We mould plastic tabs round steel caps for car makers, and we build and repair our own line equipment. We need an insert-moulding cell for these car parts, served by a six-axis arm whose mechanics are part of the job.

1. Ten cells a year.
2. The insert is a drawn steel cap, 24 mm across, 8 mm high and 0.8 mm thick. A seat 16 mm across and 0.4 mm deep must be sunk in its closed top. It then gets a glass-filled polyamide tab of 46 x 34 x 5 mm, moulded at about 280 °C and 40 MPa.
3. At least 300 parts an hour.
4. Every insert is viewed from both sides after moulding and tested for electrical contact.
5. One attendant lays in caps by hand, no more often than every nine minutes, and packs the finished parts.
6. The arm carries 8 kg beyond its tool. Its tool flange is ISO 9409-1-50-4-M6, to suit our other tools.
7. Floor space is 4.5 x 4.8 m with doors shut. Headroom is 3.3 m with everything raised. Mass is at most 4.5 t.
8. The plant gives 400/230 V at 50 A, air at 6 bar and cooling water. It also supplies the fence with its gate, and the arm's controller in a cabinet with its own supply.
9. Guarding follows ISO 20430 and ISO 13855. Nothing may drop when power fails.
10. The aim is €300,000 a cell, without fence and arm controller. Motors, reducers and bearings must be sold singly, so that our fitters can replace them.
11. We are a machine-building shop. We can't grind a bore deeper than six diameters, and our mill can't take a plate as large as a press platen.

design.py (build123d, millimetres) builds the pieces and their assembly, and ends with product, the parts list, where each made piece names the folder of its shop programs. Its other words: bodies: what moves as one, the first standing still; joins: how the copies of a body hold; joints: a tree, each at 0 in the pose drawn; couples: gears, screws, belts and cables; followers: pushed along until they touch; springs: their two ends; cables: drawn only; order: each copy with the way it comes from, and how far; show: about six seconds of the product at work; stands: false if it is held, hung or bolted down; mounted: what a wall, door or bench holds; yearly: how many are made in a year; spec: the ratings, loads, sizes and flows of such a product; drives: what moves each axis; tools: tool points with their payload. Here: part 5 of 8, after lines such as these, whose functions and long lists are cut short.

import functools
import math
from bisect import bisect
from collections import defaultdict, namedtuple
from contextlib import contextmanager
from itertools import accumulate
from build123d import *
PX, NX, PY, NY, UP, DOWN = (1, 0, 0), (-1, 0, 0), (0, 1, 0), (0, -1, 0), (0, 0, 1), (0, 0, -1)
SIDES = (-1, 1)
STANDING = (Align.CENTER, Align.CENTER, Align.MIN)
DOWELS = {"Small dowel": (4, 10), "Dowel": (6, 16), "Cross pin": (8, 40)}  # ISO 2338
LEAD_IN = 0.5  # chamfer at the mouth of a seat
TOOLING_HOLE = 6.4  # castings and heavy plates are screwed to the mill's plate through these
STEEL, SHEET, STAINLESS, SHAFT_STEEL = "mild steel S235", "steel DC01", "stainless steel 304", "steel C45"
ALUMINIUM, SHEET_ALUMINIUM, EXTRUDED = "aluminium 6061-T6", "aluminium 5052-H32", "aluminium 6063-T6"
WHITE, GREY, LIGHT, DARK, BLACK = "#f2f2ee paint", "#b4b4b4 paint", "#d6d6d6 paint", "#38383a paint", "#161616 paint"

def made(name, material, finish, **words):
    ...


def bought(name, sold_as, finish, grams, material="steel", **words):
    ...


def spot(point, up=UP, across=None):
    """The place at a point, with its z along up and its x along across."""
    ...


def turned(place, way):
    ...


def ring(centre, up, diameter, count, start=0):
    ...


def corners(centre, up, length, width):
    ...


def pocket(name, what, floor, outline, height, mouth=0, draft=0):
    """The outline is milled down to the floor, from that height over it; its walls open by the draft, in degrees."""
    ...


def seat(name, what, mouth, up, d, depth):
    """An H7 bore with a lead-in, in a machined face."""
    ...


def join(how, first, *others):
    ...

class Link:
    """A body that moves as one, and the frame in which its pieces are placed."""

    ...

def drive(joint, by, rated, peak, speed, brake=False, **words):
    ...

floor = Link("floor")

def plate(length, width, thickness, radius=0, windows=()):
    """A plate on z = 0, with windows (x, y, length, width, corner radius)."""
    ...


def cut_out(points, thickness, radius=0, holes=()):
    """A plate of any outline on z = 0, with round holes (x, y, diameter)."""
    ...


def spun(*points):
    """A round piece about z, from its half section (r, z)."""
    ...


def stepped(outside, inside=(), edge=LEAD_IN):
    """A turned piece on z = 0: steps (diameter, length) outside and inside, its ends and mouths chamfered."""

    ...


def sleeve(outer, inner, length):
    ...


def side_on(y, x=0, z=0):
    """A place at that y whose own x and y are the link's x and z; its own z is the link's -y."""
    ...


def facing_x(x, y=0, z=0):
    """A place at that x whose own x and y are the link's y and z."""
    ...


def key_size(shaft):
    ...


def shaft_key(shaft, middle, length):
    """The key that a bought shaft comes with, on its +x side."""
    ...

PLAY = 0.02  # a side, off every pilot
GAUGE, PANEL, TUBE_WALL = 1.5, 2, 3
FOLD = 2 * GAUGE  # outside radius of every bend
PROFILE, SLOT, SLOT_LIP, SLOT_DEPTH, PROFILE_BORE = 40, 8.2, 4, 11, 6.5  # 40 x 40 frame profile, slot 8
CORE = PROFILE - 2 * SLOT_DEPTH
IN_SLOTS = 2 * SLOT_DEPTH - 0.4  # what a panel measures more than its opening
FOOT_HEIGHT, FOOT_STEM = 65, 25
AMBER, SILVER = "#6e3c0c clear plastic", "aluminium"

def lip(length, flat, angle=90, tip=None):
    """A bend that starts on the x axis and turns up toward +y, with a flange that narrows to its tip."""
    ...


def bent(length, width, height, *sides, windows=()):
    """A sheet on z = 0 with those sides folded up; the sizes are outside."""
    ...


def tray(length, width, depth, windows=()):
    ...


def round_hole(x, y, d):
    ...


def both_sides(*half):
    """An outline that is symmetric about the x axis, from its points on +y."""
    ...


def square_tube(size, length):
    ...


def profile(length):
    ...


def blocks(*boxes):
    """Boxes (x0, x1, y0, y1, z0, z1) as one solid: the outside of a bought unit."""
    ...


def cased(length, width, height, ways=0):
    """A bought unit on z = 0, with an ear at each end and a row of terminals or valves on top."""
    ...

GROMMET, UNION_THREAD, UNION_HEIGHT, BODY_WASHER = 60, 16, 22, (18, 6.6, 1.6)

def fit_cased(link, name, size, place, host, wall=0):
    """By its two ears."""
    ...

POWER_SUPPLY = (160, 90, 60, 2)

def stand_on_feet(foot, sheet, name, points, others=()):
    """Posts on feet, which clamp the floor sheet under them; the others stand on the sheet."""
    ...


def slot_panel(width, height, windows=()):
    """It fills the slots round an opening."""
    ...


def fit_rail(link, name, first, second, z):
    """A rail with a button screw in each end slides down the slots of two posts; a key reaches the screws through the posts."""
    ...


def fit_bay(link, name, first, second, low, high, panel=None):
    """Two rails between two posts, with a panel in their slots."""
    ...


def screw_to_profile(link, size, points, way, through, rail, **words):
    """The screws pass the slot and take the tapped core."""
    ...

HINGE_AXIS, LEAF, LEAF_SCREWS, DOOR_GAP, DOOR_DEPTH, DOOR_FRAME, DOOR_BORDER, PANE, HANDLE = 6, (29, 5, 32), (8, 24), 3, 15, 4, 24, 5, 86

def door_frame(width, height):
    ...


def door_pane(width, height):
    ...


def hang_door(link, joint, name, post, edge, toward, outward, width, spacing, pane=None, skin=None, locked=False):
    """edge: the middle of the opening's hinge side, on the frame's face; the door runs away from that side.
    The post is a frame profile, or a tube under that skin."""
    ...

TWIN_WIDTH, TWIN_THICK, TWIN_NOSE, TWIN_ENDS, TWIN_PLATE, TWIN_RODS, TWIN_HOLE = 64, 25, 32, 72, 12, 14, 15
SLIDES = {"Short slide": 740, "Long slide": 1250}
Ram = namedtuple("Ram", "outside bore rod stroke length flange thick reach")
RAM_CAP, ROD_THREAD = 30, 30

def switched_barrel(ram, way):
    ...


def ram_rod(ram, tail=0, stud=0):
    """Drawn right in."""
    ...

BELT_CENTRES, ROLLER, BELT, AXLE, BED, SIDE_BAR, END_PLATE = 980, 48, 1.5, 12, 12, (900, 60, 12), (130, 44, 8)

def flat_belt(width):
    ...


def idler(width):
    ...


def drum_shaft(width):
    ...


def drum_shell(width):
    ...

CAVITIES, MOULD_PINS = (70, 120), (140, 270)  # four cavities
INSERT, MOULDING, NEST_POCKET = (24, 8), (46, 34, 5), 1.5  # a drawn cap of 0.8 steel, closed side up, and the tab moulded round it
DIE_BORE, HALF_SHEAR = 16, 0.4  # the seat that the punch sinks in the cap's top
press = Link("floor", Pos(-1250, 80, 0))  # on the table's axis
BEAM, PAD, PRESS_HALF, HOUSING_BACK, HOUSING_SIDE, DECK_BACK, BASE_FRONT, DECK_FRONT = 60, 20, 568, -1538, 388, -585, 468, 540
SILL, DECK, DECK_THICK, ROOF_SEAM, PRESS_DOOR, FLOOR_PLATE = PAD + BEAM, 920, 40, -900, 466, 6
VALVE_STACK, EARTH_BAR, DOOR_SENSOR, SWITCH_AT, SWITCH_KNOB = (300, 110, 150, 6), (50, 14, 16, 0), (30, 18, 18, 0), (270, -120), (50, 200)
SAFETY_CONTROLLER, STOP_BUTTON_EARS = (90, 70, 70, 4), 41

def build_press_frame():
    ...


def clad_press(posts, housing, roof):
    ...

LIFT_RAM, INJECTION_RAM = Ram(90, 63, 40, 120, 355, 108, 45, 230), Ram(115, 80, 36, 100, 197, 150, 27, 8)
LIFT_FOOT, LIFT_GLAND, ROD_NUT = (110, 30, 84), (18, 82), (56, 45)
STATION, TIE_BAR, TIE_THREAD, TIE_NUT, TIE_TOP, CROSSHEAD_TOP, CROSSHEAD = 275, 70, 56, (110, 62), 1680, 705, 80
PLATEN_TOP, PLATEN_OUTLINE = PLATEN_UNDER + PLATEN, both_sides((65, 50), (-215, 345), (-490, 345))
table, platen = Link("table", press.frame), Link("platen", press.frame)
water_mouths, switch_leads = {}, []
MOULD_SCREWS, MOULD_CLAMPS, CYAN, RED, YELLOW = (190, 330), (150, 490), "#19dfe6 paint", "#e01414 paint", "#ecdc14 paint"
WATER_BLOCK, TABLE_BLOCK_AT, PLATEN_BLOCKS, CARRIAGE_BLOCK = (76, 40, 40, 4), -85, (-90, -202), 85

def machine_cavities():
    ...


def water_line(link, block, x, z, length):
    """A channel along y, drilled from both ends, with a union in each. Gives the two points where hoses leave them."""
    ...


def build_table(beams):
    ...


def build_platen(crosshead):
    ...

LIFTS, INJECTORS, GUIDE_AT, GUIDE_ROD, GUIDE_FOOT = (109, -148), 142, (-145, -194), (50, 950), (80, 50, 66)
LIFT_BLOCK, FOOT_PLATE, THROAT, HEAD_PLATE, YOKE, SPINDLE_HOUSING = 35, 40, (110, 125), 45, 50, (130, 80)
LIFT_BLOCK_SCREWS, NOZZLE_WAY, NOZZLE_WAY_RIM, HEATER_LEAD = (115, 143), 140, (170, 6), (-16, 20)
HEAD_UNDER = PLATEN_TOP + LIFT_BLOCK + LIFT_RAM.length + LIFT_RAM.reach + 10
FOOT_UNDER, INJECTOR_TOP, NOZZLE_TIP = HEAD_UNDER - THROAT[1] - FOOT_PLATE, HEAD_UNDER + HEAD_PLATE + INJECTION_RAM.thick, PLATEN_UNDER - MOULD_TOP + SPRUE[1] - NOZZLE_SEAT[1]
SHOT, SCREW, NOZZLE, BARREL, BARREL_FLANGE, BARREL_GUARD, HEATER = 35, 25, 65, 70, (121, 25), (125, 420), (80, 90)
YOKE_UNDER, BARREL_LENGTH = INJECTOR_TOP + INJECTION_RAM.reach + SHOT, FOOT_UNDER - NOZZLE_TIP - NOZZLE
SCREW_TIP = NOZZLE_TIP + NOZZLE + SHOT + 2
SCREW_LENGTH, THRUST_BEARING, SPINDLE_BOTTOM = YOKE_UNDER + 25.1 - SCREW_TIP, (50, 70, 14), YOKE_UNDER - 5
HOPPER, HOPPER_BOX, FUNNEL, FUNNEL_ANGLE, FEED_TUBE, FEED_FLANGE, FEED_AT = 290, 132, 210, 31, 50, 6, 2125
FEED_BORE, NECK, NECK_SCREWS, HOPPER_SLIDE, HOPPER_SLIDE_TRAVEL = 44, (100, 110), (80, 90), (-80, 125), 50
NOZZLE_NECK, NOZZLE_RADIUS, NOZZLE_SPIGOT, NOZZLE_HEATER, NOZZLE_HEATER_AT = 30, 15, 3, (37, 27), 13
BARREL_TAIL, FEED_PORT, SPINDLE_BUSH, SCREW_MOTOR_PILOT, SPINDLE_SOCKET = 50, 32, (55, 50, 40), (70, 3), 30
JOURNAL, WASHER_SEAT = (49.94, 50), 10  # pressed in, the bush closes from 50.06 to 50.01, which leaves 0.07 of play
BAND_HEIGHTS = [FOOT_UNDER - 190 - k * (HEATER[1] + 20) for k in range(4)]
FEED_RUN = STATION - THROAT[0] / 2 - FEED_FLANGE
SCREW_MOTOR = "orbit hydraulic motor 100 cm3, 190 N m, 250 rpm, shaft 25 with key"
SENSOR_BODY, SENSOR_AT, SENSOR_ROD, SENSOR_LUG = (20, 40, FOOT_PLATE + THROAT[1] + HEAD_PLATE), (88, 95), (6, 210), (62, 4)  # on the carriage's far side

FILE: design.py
@made("Feed throat", STEEL, LIGHT)
def make_feed_throat():
    return plate(THROAT[0], THROAT[0], THROAT[1])


@made("Oil manifold", ALUMINIUM, "grey steel")
def make_oil_manifold():
    return plate(100, 190, 20, 8)


@bought("Barrel", "injection barrel 25 in nitriding steel, honed through and nitrided to 950 HV, sold with its screw", "grey steel", 17400)
def make_barrel():
    """It comes from the screw's maker, as no machine here finishes so long a bore. Its tail runs right through the feed throat."""
    tail = FOOT_PLATE + THROAT[1] - 0.5
    return stepped([(BARREL, BARREL_LENGTH - BARREL_FLANGE[1]), BARREL_FLANGE, (BARREL_TAIL - 2 * PLAY, tail)], [(SCREW, BARREL_LENGTH + tail)])


@made("Nozzle", "alloy steel 42CrMo4", "grey steel")
def make_nozzle():
    neck, spigot, top = NOZZLE_NECK / 2, SCREW / 2 - 0.01, NOZZLE + NOZZLE_SPIGOT
    rim = (9, NOZZLE_RADIUS - math.sqrt(NOZZLE_RADIUS ** 2 - 9 ** 2))
    with BuildPart() as nozzle:
        with BuildSketch(Plane.XZ):
            with BuildLine():
                RadiusArc((0, 0), rim, -NOZZLE_RADIUS)
                Polyline(rim, (neck, 12), (neck, NOZZLE - 15), (BARREL / 2, NOZZLE - 15), (BARREL / 2, NOZZLE), (spigot, NOZZLE), (spigot, top - LEAD_IN), (spigot - LEAD_IN, top), (0, top), (0, 0))
            make_face()
        revolve(axis=Axis.Z)
    return nozzle.part


@made("Barrel guard", STAINLESS, "grey steel")
def make_barrel_guard():
    return sleeve(BARREL_GUARD[0], BARREL_FLANGE[0] + 0.2, BARREL_GUARD[1])


@made("Spindle housing", SHAFT_STEEL, "blackened steel")
def make_spindle_housing():
    return stepped([SPINDLE_HOUSING], [(THRUST_BEARING[1] + 0.1, 30.1), (THRUST_BEARING[0] + 2, SPINDLE_HOUSING[1] - 30.1 - SPINDLE_BUSH[2] - SCREW_MOTOR_PILOT[1]), SPINDLE_BUSH[::2], SCREW_MOTOR_PILOT])


@bought("Spindle bush", "self-lubricating bronze bush 50 x 55 x 40", "bronze", 130, "phosphor bronze")
def make_spindle_bush():
    outside, bore, length = SPINDLE_BUSH
    return stepped([(outside + 0.05, length)], [(bore + 0.06, length)])


def spindle_shape(stock=0):
    """The thrust washer's seat and the journal are turned as one, and ground to their two sizes."""
    ground = [(THRUST_BEARING[0] + 2 * stock, WASHER_SEAT + JOURNAL[1])] if stock else [(THRUST_BEARING[0], WASHER_SEAT), JOURNAL]
    return stepped([(48, YOKE + 5), (68, 16), *ground])


@made("Screw spindle", "alloy steel 42CrMo4", "bright steel")
def make_screw_spindle():
    return spindle_shape()


@bought("Thrust washer", "cylindrical roller thrust bearing 50 x 70 x 14, 166 kN static", "bright steel", 70)
def make_thrust_washer():
    return sleeve(THRUST_BEARING[1] - 1, THRUST_BEARING[0], THRUST_BEARING[2] / 2 - 0.05)


@bought("Thrust race", "cylindrical roller thrust bearing 50 x 70 x 14, 166 kN static", "bright steel", 90)
def make_thrust_race():
    return sleeve(THRUST_BEARING[1], THRUST_BEARING[0] + 1, THRUST_BEARING[2] / 2)


@bought("Screw motor", SCREW_MOTOR, LIGHT, 5200)
def make_screw_motor():
    pilot, high = SCREW_MOTOR_PILOT[0] / 2 - PLAY, SCREW_MOTOR_PILOT[1] - 0.5
    return spun((12.55, -high), (pilot, -high), (pilot, 0), (58, 0), (58, 14), (36, 14), (36, 50), (44, 54), (44, 95), (35, 100), (35, 150), (31, 156), (0, 156), (0, 50), (20, 50), (20, 20), (12.55, 20)) + blocks((-56, -30, -30, 30, 50, 98))  # with its port pad


@bought("Screw motor shaft", SCREW_MOTOR, "bright steel", 600)
def make_screw_motor_shaft():
    return spun((0, -33), (12.5, -33), (12.5, 20.1), (19.9, 20.1), (19.9, 49.9), (0, 49.9)) + shaft_key(SCREW, -18.5, SPINDLE_SOCKET - 2)


@made("Feed flange", STAINLESS, "stainless steel")
def make_feed_flange():
    return plate(*NECK, FEED_FLANGE, 6, [round_hole(0, 0, FEED_BORE)])


@made("Hopper neck", STAINLESS, "stainless steel")
def make_hopper_neck():
    """As the feed flange under it, but tapped."""
    return plate(*NECK, FEED_FLANGE, 6, [round_hole(0, 0, FEED_BORE)])


@made("Hopper slide", STAINLESS, "stainless steel")
def make_hopper_slide():
    """Pulled out, it shuts the hopper. It runs between the washers that part the neck from the feed flange, and its ears stop against them."""
    (run, half), (back, front) = [(pitch - BODY_WASHER[0]) / 2 - 0.2 for pitch in NECK_SCREWS], HOPPER_SLIDE
    ear = run - HOPPER_SLIDE_TRAVEL
    return cut_out(both_sides((front, half), (ear, half), (ear, NECK[1] / 2), (-run, NECK[1] / 2), (-run, half), (back, half)), GAUGE, 2, [(0, 0, FEED_BORE)])


@made("Hopper lid", STAINLESS, WHITE)
def make_hopper_lid():
    return tray(HOPPER + 2 * FOLD + 1, HOPPER + 2 * FOLD + 1, 14)


def heater_band(bore, outside, length, lug, half):
    """A slit band; its two lugs reach that far out on +x."""
    with BuildPart() as band:
        add(sleeve(outside, bore, length))
        add(blocks((bore / 2 + 1, lug, -half, half, 0, length)))
        Box(lug + 1, 2, 2 * length, align=(Align.MIN, Align.CENTER, Align.CENTER), mode=Mode.SUBTRACT)
    return band.part


@bought("Band heater", "mica band heater 70 x 90, 230 V 600 W, with twin thermocouple", "stainless steel", 420)
def make_band_heater():
    return heater_band(BARREL, *HEATER, 53, 9)


@bought("Nozzle heater", "sealed nozzle band heater 30 x 27, 230 V 150 W, with twin thermocouple", "brass", 70, "brass")
def make_nozzle_heater():
    return heater_band(NOZZLE_NECK, *NOZZLE_HEATER, 27, 5)


@made("Yoke", "alloy steel 42CrMo4", "blackened steel")
def make_yoke():
    with BuildPart() as yoke:
        with BuildSketch():
            SlotCenterToCenter(2 * INJECTORS, 72, rotation=90)
            Circle(SPINDLE_HOUSING[0] / 2)
            Circle(25, mode=Mode.SUBTRACT)
            with Locations(*[(0, s * INJECTORS) for s in SIDES]):
                Circle(ROD_THREAD / 2 + 0.5, mode=Mode.SUBTRACT)
        extrude(amount=YOKE)
    return yoke.part


@bought("Plasticising screw", "nitrided three-zone screw 25, 25 diameters long, with check ring and keyed shank", "bright steel", 2300)
def make_plasticising_screw():
    r, turns = SCREW / 2 - 0.08, 25
    with BuildPart() as screw:
        add(spun((0, 0), (r, 16), (r, 34), (8.5, 36), (8.5, 40 + turns * SCREW), (SCREW / 2 - 0.05, 44 + turns * SCREW), (SCREW / 2 - 0.05, SCREW_LENGTH), (0, SCREW_LENGTH)))
        with Locations(*[Pos(0, 0, 50 + k * SCREW) * Rot(14, 0, 0) for k in range(turns)]):
            Cylinder(r - 0.4, 2.5)  # flights
        add(Rot(0, 0, 90) * shaft_key(SCREW, SCREW_LENGTH - SPINDLE_SOCKET / 2, SPINDLE_SOCKET - 2))
    return screw.part


@made("Feed tube", STAINLESS, "stainless steel")
def make_feed_tube():
    length = FEED_RUN * math.sqrt(2)
    with BuildPart() as tube:
        add(Pos(0, 0, -FEED_TUBE) * sleeve(FEED_TUBE, FEED_TUBE - 4, length + 2 * FEED_TUBE))
        split(bisect_by=Plane((0, 0, 0), z_dir=(1, 0, 1)))
        split(bisect_by=Plane((0, 0, length), z_dir=(1, 0, -1)))
    return tube.part


@made("Hopper wall", STAINLESS, LIGHT)
def make_hopper_wall():
    wide = HOPPER - 2 * GAUGE - 0.5
    with BuildPart() as wall:
        add(Pos(0, -HOPPER_BOX / 2) * plate(wide, HOPPER_BOX, GAUGE))
        add(lip(wide, FUNNEL, FUNNEL_ANGLE, wide - 2 * FUNNEL * math.sin(math.radians(FUNNEL_ANGLE))))
    return wall.part


def build_hopper(carriage, throat):
    start, lean = Vector(THROAT[0] / 2 + FEED_FLANGE, 0, FEED_AT), math.radians(FUNNEL_ANGLE)
    neck_at = start + (FEED_RUN, 0, FEED_RUN)
    knee = neck_at.Z + 2 * FEED_FLANGE + BODY_WASHER[2] + FUNNEL * math.cos(lean) + FOLD * math.sin(lean)
    with carriage.aside("feed tube", PX, 400):
        tube = carriage.put("Feed tube", spot(start, (1, 0, 1), (1, 0, -1)))
        flange = carriage.weld("Feed flange", facing_x(THROAT[0] / 2, 0, FEED_AT), tube, way=NX)
        mouth = carriage.weld("Feed flange", Pos(neck_at), tube)
    carriage.screw(6, corners(start, PX, *NECK_SCREWS), NX, [(flange, FEED_FLANGE)], throat)
    slide, between = Link("hopper slide", carriage.frame), neck_at + (0, 0, FEED_FLANGE)
    carriage.put_all("Body washer", map(Pos, corners(between, UP, *NECK_SCREWS)), travel=20)
    slide.put("Hopper slide", Pos(between), travel=20)
    slide.joint("hopper slide", "slide", carriage, between, PX, (0, HOPPER_SLIDE_TRAVEL), holds_by="hand")
    with carriage.aside("hopper"):
        neck = carriage.put("Hopper neck", Pos(between + (0, 0, BODY_WASHER[2])))
        ways = [Vector(polar(1, a)) for a in range(0, 360, 90)]
        walls = [carriage.weld("Hopper wall", spot(Vector(neck_at.X, 0, knee) + way * HOPPER / 2, -way, Vector(UP).cross(way)), neck, way=way) for way in ways]
        for first, second in zip(walls, walls[1:] + walls[:1]):
            join("weld", first, second)  # TIG, in the open corner
    carriage.screw(6, corners(neck_at, UP, *NECK_SCREWS), UP, [(mouth, FEED_FLANGE)], neck, gap=BODY_WASHER[2], wall=FEED_FLANGE)
    top = Vector(neck_at.X, 0, knee + HOPPER_BOX + GAUGE)
    with carriage.aside("hopper lid"):
        lid = carriage.put("Hopper lid", spot(top, DOWN))
        handle = carriage.put("Door handle", spot(top, UP, PY))
        carriage.bolt(4, 10, [top + (0, s * HANDLE / 2, -GAUGE) for s in SIDES], UP, [(lid, GAUGE)], handle, button=True)
    for wall in walls:
        join("rests", lid, wall)


def keyed_socket(what, mouth):
    """A seat in an end of the spindle, with a keyway on the mouth's +x."""
    bottom, width = mouth * Pos(0, 0, -SPINDLE_SOCKET), key_size(SCREW)[0]
    seat("Screw spindle", f"Seat of the {what}", mouth.position, turned(mouth, UP), SCREW, SPINDLE_SOCKET)
    pocket("Screw spindle", f"Keyway of the {what}", bottom * Pos(SCREW / 2, 0, 0), SlotCenterToCenter(6, width), SPINDLE_SOCKET)  # milled from the end, so round at its back

def build_injection_unit(upper):
    stand = platen.within(Pos(-STATION, 0, 0))
    carriage, ram, screw = (Link(name, stand.frame) for name in ("carriage", "injection", "screw"))
    block, lifts = stand.put("Lift block", Pos(0, 0, PLATEN_TOP)), []
    pocket("Lift block", "Rim of the nozzle's way", Pos(0, 0, LIFT_BLOCK - NOZZLE_WAY_RIM[1]), Circle(NOZZLE_WAY_RIM[0] / 2), NOZZLE_WAY_RIM[1])
    stand.drill(block, (-140, HEATER_LEAD[0], PLATEN_TOP + HEATER_LEAD[1]), PX, 12, 76)
    stand.screw(16, [(s * x, s * y, PLATEN_TOP + LIFT_BLOCK) for x, y in ((LIFT_BLOCK_SCREWS[0], 0), (0, LIFT_BLOCK_SCREWS[1])) for s in SIDES], DOWN, [(block, LIFT_BLOCK)], upper)
    adjuster = stand.within(spot((-140, 12, PLATEN_TOP), UP, NX))
    bracket = adjuster.put("Gusset", way=(1, 0, 1), travel=60)
    adjuster.screw(6, [(24, 0, 6)], DOWN, [(bracket, 6)], upper, sideways=(40, 0, 0))
    adjuster.screw(6, [(6, 0, 26)], NX, [(bracket, 6)], block)
    for s in SIDES:
        at = Vector(LIFTS) * s
        place = Pos(at + (0, 0, PLATEN_TOP + LIFT_BLOCK + LIFT_RAM.length))
        lifts.append((stand.lay("Lift barrel", place), carriage.lay("Lift rod", place * Pos(0, 0, 10))))
        stand.bring(lifts[-1])
        shell = lifts[-1][0]
        for k in SIDES:
            stand.drill(block, at + (k * 25, 0, PLATEN_TOP + LIFT_BLOCK), DOWN, TOOLING_HOLE, LIFT_BLOCK + 0.5)
        stand.screw(12, corners(at + (0, 0, PLATEN_TOP + LIFT_BLOCK + LIFT_FOOT[1]), UP, LIFT_FOOT[2], LIFT_FOOT[2]), DOWN, [(shell, LIFT_FOOT[1]), (block, LIFT_BLOCK)], upper, sideways=25)
        stand.screw(8, ring(place.position, UP, LIFT_GLAND[1], 6), DOWN, [(shell, LIFT_GLAND[0])], shell)
    foot = stand.put("Guide foot", Pos(*GUIDE_AT, PLATEN_TOP))
    stand.screw(5, ring((*GUIDE_AT, PLATEN_TOP + 14), UP, GUIDE_FOOT[2] + 2, 4, 45), DOWN, [(foot, 14)], upper)
    guide = stand.put("Guide rod", Pos(*GUIDE_AT, PLATEN_TOP), travel=100)
    stand.tap(guide, (*GUIDE_AT, PLATEN_TOP + GUIDE_ROD[1]), DOWN, 16, 24)  # for a lifting eye
    stand.bolt(6, 16, [(GUIDE_AT[0] - 29, GUIDE_AT[1], PLATEN_TOP + 34)], PX, [(foot, 3.9)], guide, gap=0.1)

    with carriage.aside("injection unit", UP, 1200):
        throat = carriage.put("Feed throat", Pos(0, 0, FOOT_UNDER + FOOT_PLATE))
        for z, way in ((FOOT_UNDER + FOOT_PLATE, DOWN), (HEAD_UNDER, UP)):
            carriage.seat(throat, "Seat of the barrel", (0, 0, z), way, BARREL_TAIL + 0.1 * (way == UP), THROAT[1] / 2 + 0.5)  # the lower half centres it
        water_mouths["throat"] = water_line(carriage, throat, -39, FEED_AT, THROAT[0])  # it keeps the granules from softening
        head = carriage.put("Carriage head", Pos(0, 0, HEAD_UNDER))
        carriage.screw(12, ring((0, 0, HEAD_UNDER + HEAD_PLATE), UP, 96, 4, 45), DOWN, [(head, HEAD_PLATE)], throat)
        lower = carriage.put("Carriage foot", Pos(0, 0, FOOT_UNDER), DOWN)
        barrel = carriage.put("Barrel", Pos(0, 0, NOZZLE_TIP + NOZZLE), DOWN)
        port = Vector(THROAT[0] / 2 + FEED_PORT / 2, 0, FEED_AT + FEED_PORT / 2)
        for copy, end in ((throat, 10), (barrel, 0)):
            carriage.drill(copy, port, Vector(-1, 0, -1).normalized(), FEED_PORT, (port.X - end) * math.sqrt(2))  # the feed tube's slope runs on to the screw
        carriage.screw(12, ring((0, 0, FOOT_UNDER - BARREL_FLANGE[1]), UP, 96, 4, 45), UP, [(barrel, BARREL_FLANGE[1]), (lower, FOOT_PLATE)], throat)
        for z in BAND_HEIGHTS:
            band = carriage.put("Band heater", Pos(0, 0, z), DOWN, 600)
            carriage.screw(5, [(47, -9, z + HEATER[1] / 2)], PY, [(band, 8)], band, gap=2, wall=8)
            join("clamp", band, barrel)
        nozzle = carriage.put("Nozzle", Pos(0, 0, NOZZLE_TIP), DOWN)
        carriage.drill(nozzle, (0, 0, NOZZLE_TIP + NOZZLE + NOZZLE_SPIGOT), DOWN, 12, NOZZLE + NOZZLE_SPIGOT - 12)
        carriage.drill(nozzle, (0, 0, NOZZLE_TIP), UP, 4, 12)
        carriage.screw(8, ring((0, 0, NOZZLE_TIP + NOZZLE - 15), UP, 50, 8), UP, [(nozzle, 15)], barrel)
        band = carriage.put("Nozzle heater", Pos(0, 0, NOZZLE_TIP + NOZZLE_HEATER_AT), DOWN, 60)
        carriage.screw(3, [(23, -5, NOZZLE_TIP + NOZZLE_HEATER_AT + NOZZLE_HEATER[1] / 2)], PY, [(band, 4)], band, gap=2, wall=4)
        join("clamp", band, nozzle)
        guard = carriage.put("Barrel guard", Pos(0, 0, FOOT_UNDER - BARREL_GUARD[1] - 1), DOWN, 700)
        for way in (Vector(PX), Vector(NX)):
            carriage.screw(4, [way * BARREL_GUARD[0] / 2 + (0, 0, FOOT_UNDER - 13)], -way, [(guard, 1.9)], barrel, gap=0.1, button=True)
        injectors = []
        for s in SIDES:
            place = Pos(0, s * INJECTORS, INJECTOR_TOP)
            injectors.append((carriage.lay("Injection barrel", place), ram.lay("Injection rod", place * Pos(0, 0, SHOT))))
            carriage.bring(injectors[-1], UP, 500)
            carriage.screw(8, ring(place.position, UP, 134, 6, 30), DOWN, [(injectors[-1][0], INJECTION_RAM.thick)], head)
        fit_cased(carriage, "Water block", WATER_BLOCK, spot((-78, CARRIAGE_BLOCK, FOOT_UNDER + FOOT_PLATE / 2), NX), lower)
        face = -INJECTORS - 78
        oil = carriage.put("Oil manifold", side_on(face, 0, FOOT_UNDER + 105), NY)
        for z, host in ((FOOT_UNDER + FOOT_PLATE / 2, lower), (HEAD_UNDER + 8, head)):
            carriage.screw(6, [(0, face - 20, z)], PY, [(oil, 20)], host, wall=10)
        with ram.aside("screw drive", UP, 1000):
            top = YOKE_UNDER + YOKE
            yoke = ram.put("Yoke", Pos(0, 0, YOKE_UNDER))
            with screw.aside("screw", UP, 1000):
                spindle, worm = screw.put("Screw spindle", Pos(0, 0, SPINDLE_BOTTOM + 0.1)), screw.put("Plasticising screw", Pos(0, 0, SCREW_TIP), DOWN)
                keyed_socket("screw", spot((0, 0, 0), DOWN, PY))  # its floor takes the thrust and the key the torque; the pin only draws the screw back
                pin = screw.put("Cross pin", facing_x(-DOWELS["Cross pin"][1] / 2, 0, YOKE_UNDER + 10), PX, 80)
                screw.drill(spindle, (24, 0, YOKE_UNDER + 10), NX, 8, 50, ream=True)
                screw.drill(worm, (24, 0, YOKE_UNDER + 10), NX, 8.2, 50)
                join("press", pin, spindle)
            ram.bring([screw.lay("Thrust washer", Pos(0, 0, top + 16.1)), ram.lay("Thrust race", Pos(0, 0, top + 23.05))])
            housing = ram.put("Spindle housing", Pos(0, 0, top))
            join("press", housing, ram.put("Spindle bush", Pos(0, 0, top + SPINDLE_HOUSING[1] - SCREW_MOTOR_PILOT[1] - SPINDLE_BUSH[2])))
            ram.screw(12, ring((0, 0, YOKE_UNDER), UP, 102, 4, 45), UP, [(yoke, YOKE)], housing)  # clear of the yoke's middle, which bears 180 MPa at 112 kN
            place = Pos(0, 0, top + SPINDLE_HOUSING[1])
            motor = ram.lay("Screw motor", place), screw.lay("Screw motor shaft", place)
            keyed_socket("motor", Pos(0, 0, YOKE + 81))
            ram.bring(motor)
            ram.screw(8, ring(place.position + (0, 0, 14), UP, 103, 4, 45), DOWN, [(motor[0], 14)], housing)
        ram.put_all("Rod nut", [Pos(0, s * INJECTORS, top) for s in SIDES])
    carriage.put_all("Rod nut", [Pos(Vector(LIFTS) * s + (0, 0, HEAD_UNDER + HEAD_PLATE)) for s in SIDES])
    sensor = carriage.lay("Stroke sensor", Pos(*SENSOR_AT, HEAD_UNDER + HEAD_PLATE)), ram.lay("Stroke sensor rod", Pos(*SENSOR_AT, top))
    carriage.bring(sensor, PX, 100)
    for z, host in ((FOOT_UNDER + FOOT_PLATE / 2, lower), (HEAD_UNDER + HEAD_PLATE / 2, head)):
        carriage.screw(4, [(SENSOR_AT[0] + SENSOR_BODY[0] / 2, SENSOR_AT[1] - 13, z)], NX, [(sensor[0], SENSOR_BODY[0])], host, button=True)
    ram.screw(4, [(SENSOR_AT[0] - SENSOR_LUG[0], SENSOR_AT[1], top + SENSOR_LUG[1])], DOWN, [(sensor[1], SENSOR_LUG[1])], yoke, button=True)
    build_hopper(carriage, throat)
    carriage.joint("carriage", "slide", platen, (*LIFTS, HEAD_UNDER), UP, (0, LIFT_RAM.stroke - 10))
    ram.joint("injection", "slide", carriage, (0, INJECTORS, INJECTOR_TOP), UP, (-SHOT, INJECTION_RAM.stroke - SHOT))
    screw.joint("screw", "hinge", ram, (0, 0, top), UP)
    drive("carriage", lifts[0], 50000, 87000, 80, True)  # both cylinders; they press down with 52 kN; the valves in their feet are the brake
    drive("injection", injectors[0], 98000, 112000, 70, True)  # both cylinders: 228 MPa on the melt, 49 cm3 a stroke; the valves in their rear caps are the brake
    drive("screw", motor, 150, 190, 1500)


# ---------------------------------------------------------------- Guards

GUARD_TUBE, GUARD_TOP, GUARD_CORNER = 40, 1590, (220, 180)
GUARD_LENGTH, GUARD_POST, GUARD_RETURN = DECK_FRONT - DECK_BACK - 1 - 2 * GAUGE, GUARD_TOP - DECK - 2 * GUARD_TUBE, GUARD_CORNER[1] - GUARD_TUBE - GAUGE
GUARD_OPENING = GUARD_LENGTH + 2 * GAUGE - 2 * GUARD_CORNER[0]
GUARD_DOOR = ((GUARD_OPENING - 3 * DOOR_GAP) / 2, GUARD_POST - 2 * DOOR_GAP)
CURTAIN = (20, GUARD_TOP - DECK - 10, 24)


@made("Guard rail", STEEL, BLACK)
def make_guard_rail():
    return square_tube(GUARD_TUBE, GUARD_LENGTH - 2)


@made("Guard return", STEEL, BLACK)
def make_guard_return():
    return square_tube(GUARD_TUBE, GUARD_RETURN)


@made("Guard post", STEEL, BLACK)
def make_guard_post():
    return square_tube(GUARD_TUBE, GUARD_POST)


@made("Guard corner", SHEET, "#00747a paint")
def make_guard_corner():
    return bent(GUARD_CORNER[0], GUARD_TOP - DECK - 24, GUARD_CORNER[1], PX)


@made("Guard door", STEEL, BLACK)
def make_guard_door():
    return door_frame(*GUARD_DOOR)


@made("Guard pane", "PC", AMBER)
def make_guard_pane():
    return door_pane(*GUARD_DOOR)


@bought("Light curtain", "safety light curtain stick, sender and receiver in one, type 4, 660 high, 14 resolution, 14 ms, 24 V 3 W", BLACK, 330, "aluminium")
def make_light_curtain():
    """A pair spans each open end of the guard. The clamp stands in 0.07 s, which asks for 140 to the mould (ISO 13855); it has 167 to the faces and 142 to the top plate."""
    return plate(*CURTAIN, 2)


def build_guard(deck, side):
    """Its -y is outward."""
    guard, half, end = press.within(Pos((DECK_FRONT + DECK_BACK) / 2, 0, DECK) * Rot(0, 0, 90 + 90 * side)), GUARD_TUBE / 2, GUARD_LENGTH / 2
    line, back, label = half - PRESS_HALF, GUARD_CORNER[1] - GAUGE - half - PRESS_HALF, "far" if side > 0 else "near"
    with guard.aside(f"{label} guard", NY):
        sill = guard.put("Guard rail", facing_x(1 - end, line, half))
        posts = {}
        for s in SIDES:
            stub = guard.weld("Guard return", spot((s * (end - half), line + half, half), PY), sill)
            posts[s] = [guard.weld("Guard post", Pos(s * x, y, GUARD_TUBE), host) for x, y, host in ((GUARD_OPENING / 2 + half, line, sill), (end - half, line, sill), (end - half, back, stub))]
        head = guard.weld("Guard rail", facing_x(1 - end, line, GUARD_TOP - DECK - half), *posts[-1][:2], *posts[1][:2])
        for s in SIDES:
            guard.weld("Guard return", spot((s * (end - half), line + half, GUARD_TOP - DECK - half), PY), head, posts[s][2])
    guard.screw(8, [(s * (end - 130), line, GUARD_TUBE) for s in SIDES], DOWN, [(sill, GUARD_TUBE)], deck)
    for s in SIDES:
        fit_cased(guard, "Door sensor", DOOR_SENSOR, Pos(s * 45, line - 4, GUARD_TUBE), sill, TUBE_WALL)
    middle, face = (GUARD_TOP - DECK) / 2, -PRESS_HALF - GAUGE
    for s in SIDES:
        stick = guard.put("Light curtain", spot((s * (end - half + 4), back + half, middle), PY), PY, 40)
        guard.screw(4, [(s * (end - half + 4), back + half + CURTAIN[2], middle + k * 200) for k in SIDES], NY, [(stick, CURTAIN[2])], posts[s][2], wall=TUBE_WALL, button=True)
        skin = guard.put("Guard corner", spot((s * (GUARD_OPENING + GUARD_CORNER[0]) / 2, face, middle - 11), PY, (s, 0, 0)), (s, -1, 0), 40)
        rows = (middle - 261, middle + 239)
        guard.screw(4, [(s * (end - half), face, z) for z in rows], PY, [(skin, GAUGE)], posts[s][1], wall=TUBE_WALL, button=True)
        guard.screw(4, [(s * (end + GAUGE), back, z) for z in rows], (-s, 0, 0), [(skin, GAUGE)], posts[s][2], wall=TUBE_WALL, button=True)
        hang_door(guard, f"{label} guard door {1 + (s > 0)}", "Guard door", posts[s][0], (s * GUARD_OPENING / 2, face, middle), (-s, 0, 0), NY, GUARD_DOOR[0], 400, "Guard pane", skin)


def build_press():
    posts, beams, housing, roof = build_press_frame()
    machine_cavities()
    deck, crosshead = build_table(beams)
    build_injection_unit(build_platen(crosshead))
    clad_press(posts, housing, roof)
    for side in SIDES:
        build_guard(deck, side)
    edge = press.within(spot(((DECK_FRONT + DECK_BACK) / 2, PRESS_HALF + PANEL, DECK - DECK_THICK / 2), PY))  # under the far doors
    edge.screw(4, [(s * STOP_BUTTON_EARS, 0, 4) for s in SIDES], DOWN, [(edge.put("Stop button", travel=100), 4)], deck, button=True)


build_press()


# ================================================================ Feeder: a belt brings the inserts, a punch sinks a seat in each, slides lay them out for the tool

FEEDER_X, FEEDER_Y, ANNEX_X, ANNEX_Y, PARTITION_X = (-1530, -715), (-885, -1880, -2875), -1035, -3445, -1285  # the posts' lines
FEEDER_FRAME, TOP_PLATE, HOOD_HEIGHT, HOOD_BACK = 720, 10, 532, -2250
FEEDER_TOP, FEEDER_OPENING, FEEDER_WIDTH = FEEDER_FRAME + TOP_PLATE, FEEDER_FRAME - FOOT_HEIGHT - 2 * PROFILE, FEEDER_X[1] - FEEDER_X[0] + PROFILE
SIDE_BAY, ANNEX_BAY, HOOD_BAY, HOOD_OPENING = FEEDER_Y[0] - FEEDER_Y[1] - PROFILE, FEEDER_Y[2] - ANNEX_Y - PROFILE, HOOD_BACK - FEEDER_Y[2] - PROFILE, HOOD_HEIGHT - 2 * PROFILE
FRONT_BAYS = (ANNEX_X - FEEDER_X[0] - PROFILE, FEEDER_X[1] - ANNEX_X - PROFILE)
SHORT_BAY = PARTITION_X - FEEDER_X[0] - PROFILE  # the bay beside it is as wide as the annex's side
FEEDER_DOOR, HOOD_DOOR = ((SIDE_BAY - 3 * DOOR_GAP) / 2, FEEDER_OPENING - 2 * DOOR_GAP), (HOOD_BAY - 2 * DOOR_GAP, HOOD_OPENING - 2 * DOOR_GAP)
HOOD_WAY, TRANSFER_WAY = (-1215, -2450), (-832, -1660)  # holes for cables
FEEDER_BELT, FEEDER_BELT_AT, TRESTLE = 190, (-860, -2525, 875), (16, 14)
CELL_MODULES = {"Cell controller": (200, 100, 75, 8), "Safety controller": SAFETY_CONTROLLER, "Slide drives": (200, 110, 140, 5), "Power supply": POWER_SUPPLY}
FEEDER_VALVES = (240, 80, 70, 10)
ANNEX_MIDDLE, GLANDS, FAN, FAN_AT = ((ANNEX_X + FEEDER_X[1]) / 2, (ANNEX_Y + FEEDER_Y[2]) / 2), (-90, -10), (92, 92, 30, 0), 170  # heights from the partition's middle
HOOD_SENSOR_AT, GLAND_PITCH = -2670, 76
LOCK, LOCK_AT, LOCK_CAM, ISOLATOR, ISOLATOR_AT = (19, 32), (30, -100), (40, 16, 3), (100, 80, 70, 0), (-2720, 560)  # from the door's edge and middle
DOOR_LOCK = "quarter-turn cabinet lock with double-bit key and stops, 19 hole, cam 40"
LOCK_DEPTH = (SLOT - PROFILE) / 2 - 0.1
FEEDER_DRUM = "drum motor 48 x 188, 24 V 20 W, 80 rpm"


def feeder_outline(back):
    """The frame's plan from that y to the end of the annex."""
    (x0, x1), half = FEEDER_X, PROFILE / 2
    return [(x1 + half, back), (x0 - half, back), (x0 - half, FEEDER_Y[2] - half), (ANNEX_X - half, FEEDER_Y[2] - half), (ANNEX_X - half, ANNEX_Y - half), (x1 + half, ANNEX_Y - half)]


def tongue(gap):
    """The edge to which the metal top runs on under the slides; the clear one would sag 4 mm there."""
    return [(FEEDER_X[1] + PROFILE / 2, -1200 + gap), (-1160 - gap, -1200 + gap), (-1160 - gap, -1500 + gap), (-1315 - gap, -1500 + gap), (-1315 - gap, FEEDER_Y[1] - 0.5 + gap)]


@made("Feeder floor", SHEET, LIGHT)
def make_feeder_floor():
    return cut_out(feeder_outline(FEEDER_Y[0] + PROFILE / 2), PANEL, holes=[(-900, -1000, 60)])


@made("Feeder post", EXTRUDED, SILVER)
def make_feeder_post():
    return profile(FEEDER_FRAME - FOOT_HEIGHT)


@made("Feeder side rail", EXTRUDED, SILVER)
def make_feeder_side_rail():
    return profile(SIDE_BAY)


@made("Feeder front rail", EXTRUDED, SILVER)
def make_feeder_front_rail():
    return profile(FRONT_BAYS[0])


@made("Annex end rail", EXTRUDED, SILVER)
def make_annex_end_rail():
    return profile(FRONT_BAYS[1])


@made("Annex side rail", EXTRUDED, SILVER)
def make_annex_side_rail():
    return profile(ANNEX_BAY)


@made("Feeder short rail", EXTRUDED, SILVER)
def make_feeder_short_rail():
    return profile(SHORT_BAY)


@made("Feeder side panel", SHEET, GREY)
def make_feeder_side_panel():
    return slot_panel(SIDE_BAY, FEEDER_OPENING)


@made("Feeder partition", SHEET, LIGHT)
def make_feeder_partition():
    return slot_panel(SIDE_BAY, FEEDER_OPENING, [round_hole(s * 390, 200, 40) for s in SIDES])


@made("Feeder front panel", SHEET, GREY)
def make_feeder_front_panel():
    return slot_panel(FRONT_BAYS[0], FEEDER_OPENING)


@made("Annex end panel", SHEET, GREY)
def make_annex_end_panel():
    return slot_panel(FRONT_BAYS[1], FEEDER_OPENING)


@made("Annex side panel", SHEET, GREY)
def make_annex_side_panel():
    return slot_panel(ANNEX_BAY, FEEDER_OPENING)


@made("Feeder short panel", SHEET, GREY)
def make_feeder_short_panel():
    return slot_panel(SHORT_BAY, FEEDER_OPENING)


@made("Feeder door", SHEET, GREY)
def make_feeder_door():
    return tray(*FEEDER_DOOR, DOOR_DEPTH)


@made("Annex door", SHEET, GREY)
def make_annex_door():
    vents = [(0, 150 + 16 * k, 200, 6, 2.5) for k in range(6)]
    return tray(ANNEX_BAY - 2 * DOOR_GAP, FEEDER_DOOR[1], DOOR_DEPTH, [*vents, round_hole(ANNEX_BAY / 2 - DOOR_GAP - LOCK_AT[0], LOCK_AT[1], LOCK[0])])


@bought("Door lock", DOOR_LOCK, BLACK, 45, "zinc")
def make_door_lock():
    """Its case lies behind the door, whose face is z = 0."""
    hole, screws = LOCK
    with BuildPart() as case:
        add(blocks((-14, 14, -screws / 2 - 6, screws / 2 + 6, -12, -GAUGE)))
        Cylinder(hole / 2 - 0.2, 10)
        Hole(6)
        Cylinder(8, 5, align=STANDING, mode=Mode.SUBTRACT)
    return case.part


@bought("Lock cam", DOOR_LOCK, "zinc steel", 30)
def make_lock_cam():
    """It turns into the post's slot, behind the outer lip."""
    reach, wide, thick = LOCK_CAM
    with BuildPart() as cam:
        add(spun((0, LOCK_DEPTH), (7, LOCK_DEPTH), (7, -12.05), (5.95, -12.05), (5.95, 0.05), (7.95, 0.05), (7.95, 2), (2.5, 2), (2.5, 5), (0, 5)))
        add(blocks((-5, 5, -1, 1, 2, 5)))
        add(blocks((-wide / 2, reach, -wide / 2, wide / 2, LOCK_DEPTH - thick, LOCK_DEPTH)))
    return cam.part


@bought("Isolator", "enclosed lockable two-pole isolator switch 230 V 16 A, IP65, rear entry", YELLOW, 350, "ABS")
def make_isolator():
    return cased(*ISOLATOR) + blocks((-25, 25, -6, 6, ISOLATOR[2], ISOLATOR[2] + 20))


@made("Annex partition", SHEET, LIGHT)
def make_annex_partition():
    """It parts the electrics from the oil hoses."""
    return slot_panel(FRONT_BAYS[1], FEEDER_OPENING, [round_hole(0, -FAN_AT, FAN[0] - 8), *[round_hole(s * GLAND_PITCH / 2, -z, GROMMET) for z in GLANDS for s in SIDES]])


@bought("Filter fan", "filter fan 92 with finger guard, 24 V 3 W", "black plastic", 180, "ABS")
def make_filter_fan():
    with BuildPart() as fan:
        add(cased(*FAN))
        with GridLocations(0, 8, 1, 7):
            Box(60, 5, FAN[2], align=STANDING, mode=Mode.SUBTRACT)
    return fan.part


@made("Feeder top", ALUMINIUM, WHITE)
def make_feeder_top():
    with BuildPart() as top:
        add(cut_out([*tongue(0), *feeder_outline(FEEDER_Y[1] - 0.5)[1:]], TOP_PLATE, holes=[(*HOOD_WAY, 50), (*TRANSFER_WAY, 50)]))
        with Locations(NEST_AT[:2], Vector(PUNCH_AT) + SHUTTER_AT):
            add(plate(TWIN_WIDTH + 4, TWIN_THICK + 2, TOP_PLATE, 2), mode=Mode.SUBTRACT)
    return top.part


@made("Clear top", "PC", "clear")
def make_clear_top():
    return cut_out([*tongue(1)[::-1], (FEEDER_X[1] + PROFILE / 2, FEEDER_Y[0] + PROFILE / 2), (FEEDER_X[0] - PROFILE / 2, FEEDER_Y[0] + PROFILE / 2), (FEEDER_X[0] - PROFILE / 2, FEEDER_Y[1] + 0.5)][::-1], TOP_PLATE)


@bought("Body washer", "large washer 6.6 x 18 x 1.6, ISO 7093", "zinc steel", 3)
def make_body_washer():
    return sleeve(*BODY_WASHER)


@made("Hood post", EXTRUDED, BLACK)
def make_hood_post():
    return profile(HOOD_HEIGHT)


@made("Hood side rail", EXTRUDED, BLACK)
def make_hood_side_rail():
    return profile(HOOD_BAY)


@made("Hood front rail", EXTRUDED, BLACK)
def make_hood_front_rail():
    return profile(FRONT_BAYS[0])


@made("Hood short rail", EXTRUDED, BLACK)
def make_hood_short_rail():
    return profile(FRONT_BAYS[1])


@made("Hood back rail", EXTRUDED, BLACK)
def make_hood_back_rail():
    return profile(FEEDER_WIDTH - 2 * PROFILE)


@made("Hood pane", "PC", "#8f6440 plastic")
def make_hood_pane():
    return plate(FRONT_BAYS[0] + IN_SLOTS, HOOD_OPENING + IN_SLOTS, SLOT - 0.2)


@made("Hood door", ALUMINIUM, WHITE)
def make_hood_door():
    return door_frame(*HOOD_DOOR)


@made("Hood door pane", "PC", AMBER)
def make_hood_door_pane():
    return door_pane(*HOOD_DOOR)


@made("Hood roof", SHEET_ALUMINIUM, "#ffffc4 paint")
def make_hood_roof():
    return plate(FEEDER_WIDTH - 16, HOOD_BAY + 2 * PROFILE - 16, 3)


@bought("Touch panel", "touch panel 12 inch, 24 V 1 A, on a desk stand", GREY, 2600, "aluminium")
def make_touch_panel():
    return blocks((-68, 68, -80, 80, 0, 10), (-22, 22, -60, 60, 10, 24), (-4, 14, -40, 40, 24, 120), (-16, 8, -140, 140, 30, 250))


@bought("Cell controller", "programmable controller, 32 inputs, 32 outputs, fieldbus, 24 V 1.5 A", LIGHT, 900, "ABS")
def make_cell_controller():
    return cased(*CELL_MODULES["Cell controller"])


@bought("Slide drives", "rack of six servo drives 230 V 200 W and two stepper drives, with safe torque off, finger-safe plugs IP20", DARK, 3800, "ABS")
def make_slide_drives():
    return cased(*CELL_MODULES["Slide drives"])


@bought("Feeder valves", "valve terminal, ten 5/2 valves with vacuum ejectors and their non-return and blow-off valves, a pressure regulator and a dump valve, G3/8 inlet, 24 V", LIGHT, 1900, "aluminium")
def make_feeder_valves():
    return cased(*FEEDER_VALVES)


@made("Feeder conveyor bed", ALUMINIUM, SILVER)
def make_feeder_conveyor_bed():
    return plate(SIDE_BAR[0], FEEDER_BELT, BED)


@made("Feeder conveyor idler", ALUMINIUM, SILVER)
def make_feeder_conveyor_idler():
    return idler(FEEDER_BELT)


@made("Feeder conveyor axle", SHAFT_STEEL, "bright steel")
def make_feeder_conveyor_axle():
    return sleeve(AXLE, 0, FEEDER_BELT + 2 * SIDE_BAR[2])


@bought("Feeder conveyor drum shaft", FEEDER_DRUM, "bright steel", 1100)
def make_feeder_conveyor_drum_shaft():
    return drum_shaft(FEEDER_BELT)


@bought("Feeder conveyor drum", FEEDER_DRUM, "bright steel", 600)
def make_feeder_conveyor_drum():
    return drum_shell(FEEDER_BELT)


@bought("Feeder conveyor belt", "endless PVC conveyor belt 184 x 2104", "#10f010 plastic", 700, "rubber", flexible=True)
def make_feeder_conveyor_belt():
    return flat_belt(FEEDER_BELT)


@made("Belt trestle", ALUMINIUM, SILVER)
def make_belt_trestle():
    inner, seat_at = FEEDER_BELT / 2 + SIDE_BAR[2], FEEDER_BELT_AT[2] - SIDE_BAR[1] - FEEDER_TOP
    return cut_out(both_sides((0, inner + TRESTLE[1]), (seat_at + 40, inner + TRESTLE[1]), (seat_at + 40, inner), (seat_at, inner)), TRESTLE[0])


# ---------------------------------------------------------------- Punch, transfer slides and layout nest

PUNCH_AT, PUNCH_RAM, PUNCH_PILLAR, PILLARS, PUNCH_PLATE = (-1260, -2780), Ram(60, 40, 22, 105, 165, 104, 15, 45), (30, 295), (70, -34), (190, 116, 25)
DIE, DIE_HEIGHT, DIE_LAND, PUNCH, PUNCH_FLANGE = 60, 130, 16, (15.9, 35), (44, 10)
PILLAR_SEAT, DIE_SEAT, PUNCH_SEAT = 5, 3, 2
STRIPPER, STRIPPER_LEAD, DIE_SPRING = (28, 19), 1.5, (20, 10, 52)  # the stripper stands so far ahead of the nose; each frees the insert with over 1 kN
PUNCH_TRAVEL = 94.6  # the punch's shoulder lands on the insert: with both springs 14.5 kN of 17
SHUTTLE_LEVEL, SHUTTLE_NEST = 810, (100, 120, 8)
FEED_LANE, LOADER_LINE = (-1105, -1610, SHUTTLE_LEVEL), PUNCH_AT[1]  # every station lies 12 or more inside its slide's ends
BELT_LANES, LANE_PITCH, LANE, BELT_STOP, LOADER_OFFSET = 6, 30, (234, INSERT[0] + 0.6), 5, 72  # nine inserts a lane
LOADER_AT = FEEDER_BELT_AT[0] - LANE_PITCH / 2
PUNCH_GUARD, GUARD_WINDOW, SHUTTER, SHUTTER_GAP, SHUTTER_AT = 3, (-47, -20, 172, 242), (136, 100, 72), 2, (-140, 44)  # the window's edges from the die's axis and the top plate
PUNCH_VALVE_AT, PORTAL_SEATS = (-1300, -2500), (240, 680)
PORTAL_POST, PORTAL_BEAM, HOOD_PORTAL, LAYOUT_PORTAL = 360, (SLIDES["Short slide"], 110, 10), (-1519, -2600, 1060), (-935, -1915, 1035)
SHUTTLE_AT, SHUTTLE_POST, PICKER_ARMS, PICKER_ARM, PICKER = (-1455, -1555, SHUTTLE_LEVEL), (90, 16), 210, (135, 130, 12), (90, 120)  # the three nests that the pickers serve are level
NEST_AT, NEST, NEST_OFFSET, NEST_REST, NEST_POST = (-1105, -1275, 853), (150, 310, 12), 17, -140, (TWIN_WIDTH, 20)  # the nest and its lift
NEST_TOP, INSERT_ROW = NEST_AT[2] + TWIN_PLATE + 1 + NEST[2], [s * CAVITIES[0] / 2 for s in SIDES]
PUNCH_CYLINDER = "hydraulic cylinder 40/22, stroke 105, front flange, 140 bar, with two inductive end switches 24 V"


def fit_grommets(sheet, *points):
    join("press", sheet, *floor.put_all("Large grommet", [Pos(x, y, FOOT_HEIGHT - PANEL - 3) for x, y in points], travel=30))


def die_shape(bore):
    """The insert sits over its nose; the bore's edge stays sharp."""
    return spun((bore / 2, 0), (DIE / 2 - LEAD_IN, 0), (DIE / 2 - 0.005, LEAD_IN), (DIE / 2 - 0.005, DIE_HEIGHT - 14), (11, DIE_HEIGHT - 9), (11, DIE_HEIGHT - 1), (10, DIE_HEIGHT), (bore / 2, DIE_HEIGHT))


def punch_shape(stock=0):
    """Its nose and shoulder are ground after hardening."""
    land, (nose, length) = HALF_SHEAR - stock, PUNCH
    shank, flange, under = STRIPPER[1] / 2, PUNCH_FLANGE[0] / 2 - 0.005, length - PUNCH_FLANGE[1]
    return spun((0, -stock), (nose / 2 + stock, -stock), (nose / 2 + stock, land), (shank, land), (shank, under), (flange, under), (flange, length - LEAD_IN), (flange - LEAD_IN, length), (0, length))


@made("Punch base", STEEL, "grey steel")
def make_punch_base():
    return plate(*PUNCH_PLATE, 8)


@made("Punch head", STEEL, "grey steel")
def make_punch_head():
    return plate(*PUNCH_PLATE, 8, [round_hole(0, 0, PUNCH_RAM.rod + 4)])


@made("Punch holder", "phosphor bronze", "bronze")
def make_punch_holder():
    return plate(*PUNCH_PLATE[:2], 10, 8)


@made("Punch pillar", SHAFT_STEEL, "bright steel")
def make_punch_pillar():
    return stepped([PUNCH_PILLAR])


@made("Die", "tool steel O1", "bright steel")
def make_die():
    return die_shape(DIE_BORE)


@made("Punch", "tool steel O1", "bright steel")
def make_punch():
    return punch_shape()


@bought("Stripper", "urethane punch stripper 28 x 19, 95 Shore A, cut to length", "#c87820 rubber", 9, "rubber")
def make_stripper():
    return sleeve(STRIPPER[0], STRIPPER[1] - 0.2, PUNCH[1] - PUNCH_FLANGE[1] + STRIPPER_LEAD)


@made("Knockout", "alloy steel 42CrMo4", "bright steel")
def make_knockout():
    return stepped([(DIE_SPRING[0], DIE_HEIGHT - DIE_LAND - DIE_SPRING[2] + 0.1), (DIE_BORE - 0.2, DIE_LAND - 0.1)], edge=0.3)


@bought("Die spring", "extra heavy die spring 20 x 10, free length 64, 99 N/mm, ISO 10243", YELLOW, 60)
def make_die_spring():
    return sleeve(*DIE_SPRING)


@bought("Punch barrel", PUNCH_CYLINDER, GREY, 3100)
def make_punch_barrel():
    return switched_barrel(PUNCH_RAM, PX)


@bought("Punch rod", PUNCH_CYLINDER, "chrome", 800)
def make_punch_rod():
    return ram_rod(PUNCH_RAM)


@made("Punch guard", "PC", "clear")
def make_punch_guard():
    """A sleeve bent hot round the die set's plates. Its front lies on z = 0, with y upright; its seam and the loader's window are at the rear right corner."""
    (long, wide, thick), (left, front, sill, head) = PUNCH_PLATE, GUARD_WINDOW
    height, middle = 2 * (thick - PILLAR_SEAT) + PUNCH_PILLAR[1], wide / 2 + PUNCH_GUARD
    with BuildPart() as guard:
        with BuildSketch(Plane.XZ):
            with Locations((0, middle + 0.25)):
                RectangleRounded(long + 1 + 2 * PUNCH_GUARD, wide + 0.5 + 2 * PUNCH_GUARD, 2 * PUNCH_GUARD)
                RectangleRounded(long + 1, wide + 0.5, PUNCH_GUARD, mode=Mode.SUBTRACT)
        extrude(amount=height, dir=PY)
        add(blocks((long / 2 - PUNCH_GUARD, long, 0, height, wide, 2 * wide), (left, long, sill, head, middle + front, 2 * wide)).mirror(Plane.YZ), mode=Mode.SUBTRACT)
    return guard.part


@made("Punch shutter", SHEET, "zinc steel")
def make_punch_shutter():
    """It rises in front of the guard's window and seam. Its back lies on z = 0, with y upright from the tab that its cylinder carries."""
    (high, wing, tab), over = SHUTTER, 14
    corner, start = PUNCH_PLATE[0] / 2 + PUNCH_GUARD + SHUTTER_GAP - GAUGE, SHUTTER_AT[0] - tab / 2
    with BuildPart() as shutter:
        add(cut_out([(start, over - high), (corner, over - high), (corner, over), (start + tab + 10, over), (start + tab + 10, -GAUGE), (start, -GAUGE)], GAUGE))
        add(Pos(corner, over - high / 2) * Rot(0, 0, -90) * lip(high, wing - FOLD))
        add(Pos(SHUTTER_AT[0], -GAUGE) * lip(tab, 30))
    return shutter.part


@made("Portal post", EXTRUDED, SILVER)
def make_portal_post():
    return profile(PORTAL_POST)


@made("Portal beam", ALUMINIUM, GREY)
def make_portal_beam():
    return plate(*PORTAL_BEAM)


@made("Loader plate", ALUMINIUM, SILVER)
def make_loader_plate():
    return plate(160, 135, 10, 5)


@made("Loader finger", ALUMINIUM, SILVER)
def make_loader_finger():
    return plate(64, 124, 8, 8)


@made("Shuttle post", ALUMINIUM, GREY)
def make_shuttle_post():
    return plate(SHUTTLE_POST[0], SHUTTLE_AT[2] - FEEDER_TOP, SHUTTLE_POST[1])


@made("Shuttle nest", ALUMINIUM, WHITE)
def make_shuttle_nest():
    return plate(*SHUTTLE_NEST, 6)


@made("Belt stop", ALUMINIUM, "#10f010 paint")
def make_belt_stop():
    """The inserts are laid into single-file lanes. The round end of each centres the first one on the loader's line, and the belt rests while it is lifted."""
    length, wide = LANE
    with BuildPart() as comb:
        with BuildSketch():
            with Locations((0, wide / 2 - length / 2 + 8)):
                RectangleRounded(FEEDER_BELT + 2 * SIDE_BAR[2] + 6, length + 40, 4)
            with Locations((0, INSERT[0] / 2 - length / 2)), GridLocations(LANE_PITCH, 0, BELT_LANES, 1):
                SlotOverall(length, wide, rotation=90, mode=Mode.SUBTRACT)
        extrude(amount=BELT_STOP)
    return comb.part


@made("Picker beam", ALUMINIUM, DARK)
def make_picker_beam():
    return plate(PICKER_ARMS + 40, 70, 10, 5)


@made("Picker arm", ALUMINIUM, WHITE)
def make_picker_arm():
    return cut_out([(0, 45), (0, -15), (65, 15), (65, -55), (PICKER_ARM[0], -55), (PICKER_ARM[0], 75), (65, 75), (65, 45)], PICKER_ARM[2])


@made("Picker plate", ALUMINIUM, WHITE)
def make_picker_plate():
    return plate(*PICKER, 8)


@made("Picker cheek", ALUMINIUM, GREY)
def make_picker_cheek():
    return plate(PICKER[0], 130, 6, 8, [round_hole(0, 30, 14)])


@made("Layout nest", ALUMINIUM, SILVER)
def make_layout_nest():
    return plate(*NEST, 8, [round_hole(MOULD_PINS[0] / 2 - NEST_OFFSET, s * MOULD_PINS[1] / 2, 20.5) for s in SIDES])


@made("Nest post", ALUMINIUM, GREY)
def make_nest_post():
    return plate(NEST_POST[0], NEST_AT[2] - FEEDER_TOP, NEST_POST[1])

def build_feeder_frame():
    (left, right), (far, middle, near), low, high = FEEDER_X, FEEDER_Y, FOOT_HEIGHT + PROFILE / 2, FEEDER_FRAME - PROFILE / 2
    standing = [(x, y) for x in FEEDER_X for y in FEEDER_Y] + [(ANNEX_X, ANNEX_Y), (right, ANNEX_Y)]
    inner = [(PARTITION_X, far), (PARTITION_X, middle), (ANNEX_X, near)]
    sheet, *posts = stand_on_feet("Levelling foot", "Feeder floor", "Feeder post", standing, inner)
    posts = dict(zip(standing + inner, posts))
    bay = lambda name, first, second, panel=None: fit_bay(floor, name, posts[first], posts[second], low, high, panel)[1]
    for (name, size), y in zip(CELL_MODULES.items(), (-3350, -3230, -3100, -2970)):
        fit_cased(floor, name, size, Pos(ANNEX_MIDDLE[0], y, FOOT_HEIGHT), sheet, PANEL)
    fit_grommets(sheet, (-900, -1000))
    fit_cased(floor, "Earth bar", EARTH_BAR, Pos(-875, -2780, FOOT_HEIGHT), sheet, PANEL)
    fit_cased(floor, "Feeder valves", FEEDER_VALVES, Pos(-1120, -2450, FOOT_HEIGHT), sheet, PANEL)
    fronts = [bay("Feeder side rail", (left, a), (left, b)) for a, b in ((far, middle), (middle, near))]
    backs = [bay("Feeder side rail", (right, b), (right, a), "Feeder side panel") for a, b in ((far, middle), (middle, near))]
    bay("Feeder side rail", (PARTITION_X, far), (PARTITION_X, middle), "Feeder partition")
    for y, panels in ((far, ("Feeder short panel", "Annex side panel")), (middle, (None, None))):
        bay("Feeder short rail", (PARTITION_X, y), (left, y), panels[0])
        bay("Annex side rail", (right, y), (PARTITION_X, y), panels[1])
    bay("Feeder front rail", (left, near), (ANNEX_X, near), "Feeder front panel")
    bay("Annex end rail", (ANNEX_X, near), (right, near), "Annex partition")
    wall = floor.within(side_on(near - SLOT / 2 + 0.1, ANNEX_MIDDLE[0], (low + high) / 2 - 0.2))
    join("press", "Annex partition-1", *wall.put_all("Large grommet", [Pos(s * GLAND_PITCH / 2, z, -PANEL - 3) for z in GLANDS for s in SIDES], travel=30))
    fit_cased(wall, "Filter fan", FAN, Pos(0, FAN_AT), "Annex partition-1", GAUGE)
    end = bay("Annex end rail", (ANNEX_X, ANNEX_Y), (right, ANNEX_Y), "Annex end panel")
    annex, doorway = [bay("Annex side rail", (ANNEX_X, near), (ANNEX_X, ANNEX_Y), "Annex side panel")], (posts[right, ANNEX_Y], posts[right, near])
    fit_rail(floor, "Annex side rail", *doorway, low)
    hang_door(floor, "annex door", "Annex door", posts[right, ANNEX_Y].copy, (right + PROFILE / 2, ANNEX_Y + PROFILE / 2, (low + high) / 2), PY, PX, ANNEX_BAY - 2 * DOOR_GAP, 406, locked=True)
    annex.append(fit_rail(floor, "Annex side rail", *doorway, high))
    fit_cased(floor, "Isolator", ISOLATOR, facing_x(right + SLOT / 2 - 0.1, *ISOLATOR_AT), "Feeder side panel-2", GAUGE)
    floor.drill("Feeder side panel-2", (right + SLOT / 2 - 0.1, *ISOLATOR_AT), NX, 32, GAUGE + 0.5)
    for k, (y, way) in enumerate(((far, NY), (middle, PY), (middle, NY), (near, PY)), 1):
        edge = Vector(left - PROFILE / 2, y, (low + high) / 2) + Vector(way) * PROFILE / 2
        hang_door(floor, f"feeder door {k}", "Feeder door", posts[left, y].copy, edge, way, NX, FEEDER_DOOR[0], 406)

    clear = floor.put("Clear top", Pos(0, 0, FEEDER_FRAME))
    with floor.aside("feeder top"):
        top = floor.put("Feeder top", Pos(0, 0, FEEDER_FRAME))
        seats, feed_seats, trestles = [], [], []
        for x in (215, 660):
            at = Vector(SHUTTLE_AT[0] + x, SHUTTLE_AT[1], FEEDER_FRAME)
            seats.append((x, floor.put("Shuttle post", facing_x(at.X - SHUTTLE_POST[1] / 2, at.Y, (FEEDER_TOP + SHUTTLE_AT[2]) / 2)), 0))
            floor.screw(6, [at + (0, s * 30, 0) for s in SIDES], UP, [(top, TOP_PLATE)], seats[-1][1])
        for run in (200, 700, 1210):
            at = Vector(FEED_LANE[0], FEED_LANE[1] - run, FEEDER_FRAME)
            feed_seats.append((run, floor.put("Shuttle post", side_on(at.Y + SHUTTLE_POST[1] / 2, at.X, (FEEDER_TOP + SHUTTLE_LEVEL) / 2)), 0))
            floor.screw(6, [at + (s * 30, 0, 0) for s in SIDES], UP, [(top, TOP_PLATE)], feed_seats[-1][1])
        for y in (-2740, -2340):
            trestles.append((y, floor.put("Belt trestle", spot((FEEDER_BELT_AT[0], y - TRESTLE[0] / 2, FEEDER_TOP), PY, UP))))
            floor.screw(6, [(FEEDER_BELT_AT[0] + s * 80, y, FEEDER_FRAME) for s in SIDES], UP, [(top, TOP_PLATE)], trestles[-1][1])
        build_nest(top)
        build_punch(top)
    for x, y, rail in ((left, far - 100, fronts[0]), (left, middle + 100, fronts[0]), (right, far - 100, backs[0])):
        washer = floor.put("Body washer", Pos(x, y, FEEDER_TOP), travel=20)
        floor.bolt(6, 30, [(x, y, FEEDER_TOP + BODY_WASHER[2])], DOWN, [(washer, BODY_WASHER[2]), (clear, TOP_PLATE)], rail, gap=SLOT_DEPTH, wall=CORE)
    for x, rail, ys in ((right, backs[0], (-1400, middle + 100)), *((x, rails[1], (middle - 100, HOOD_BACK + 100)) for x, rails in zip(FEEDER_X, (fronts, backs)))):
        screw_to_profile(floor, 6, [(x, y, FEEDER_TOP) for y in ys], DOWN, [(top, TOP_PLATE)], rail)
    for x, rail in zip((ANNEX_X, right), annex):
        screw_to_profile(floor, 6, [(x, y, FEEDER_TOP) for y in (near - 160, ANNEX_Y + 100)], DOWN, [(top, TOP_PLATE)], rail)
    screw_to_profile(floor, 6, [(ANNEX_MIDDLE[0] + s * 60, ANNEX_Y, FEEDER_TOP) for s in SIDES], DOWN, [(top, TOP_PLATE)], end)
    return top, seats, feed_seats, trestles
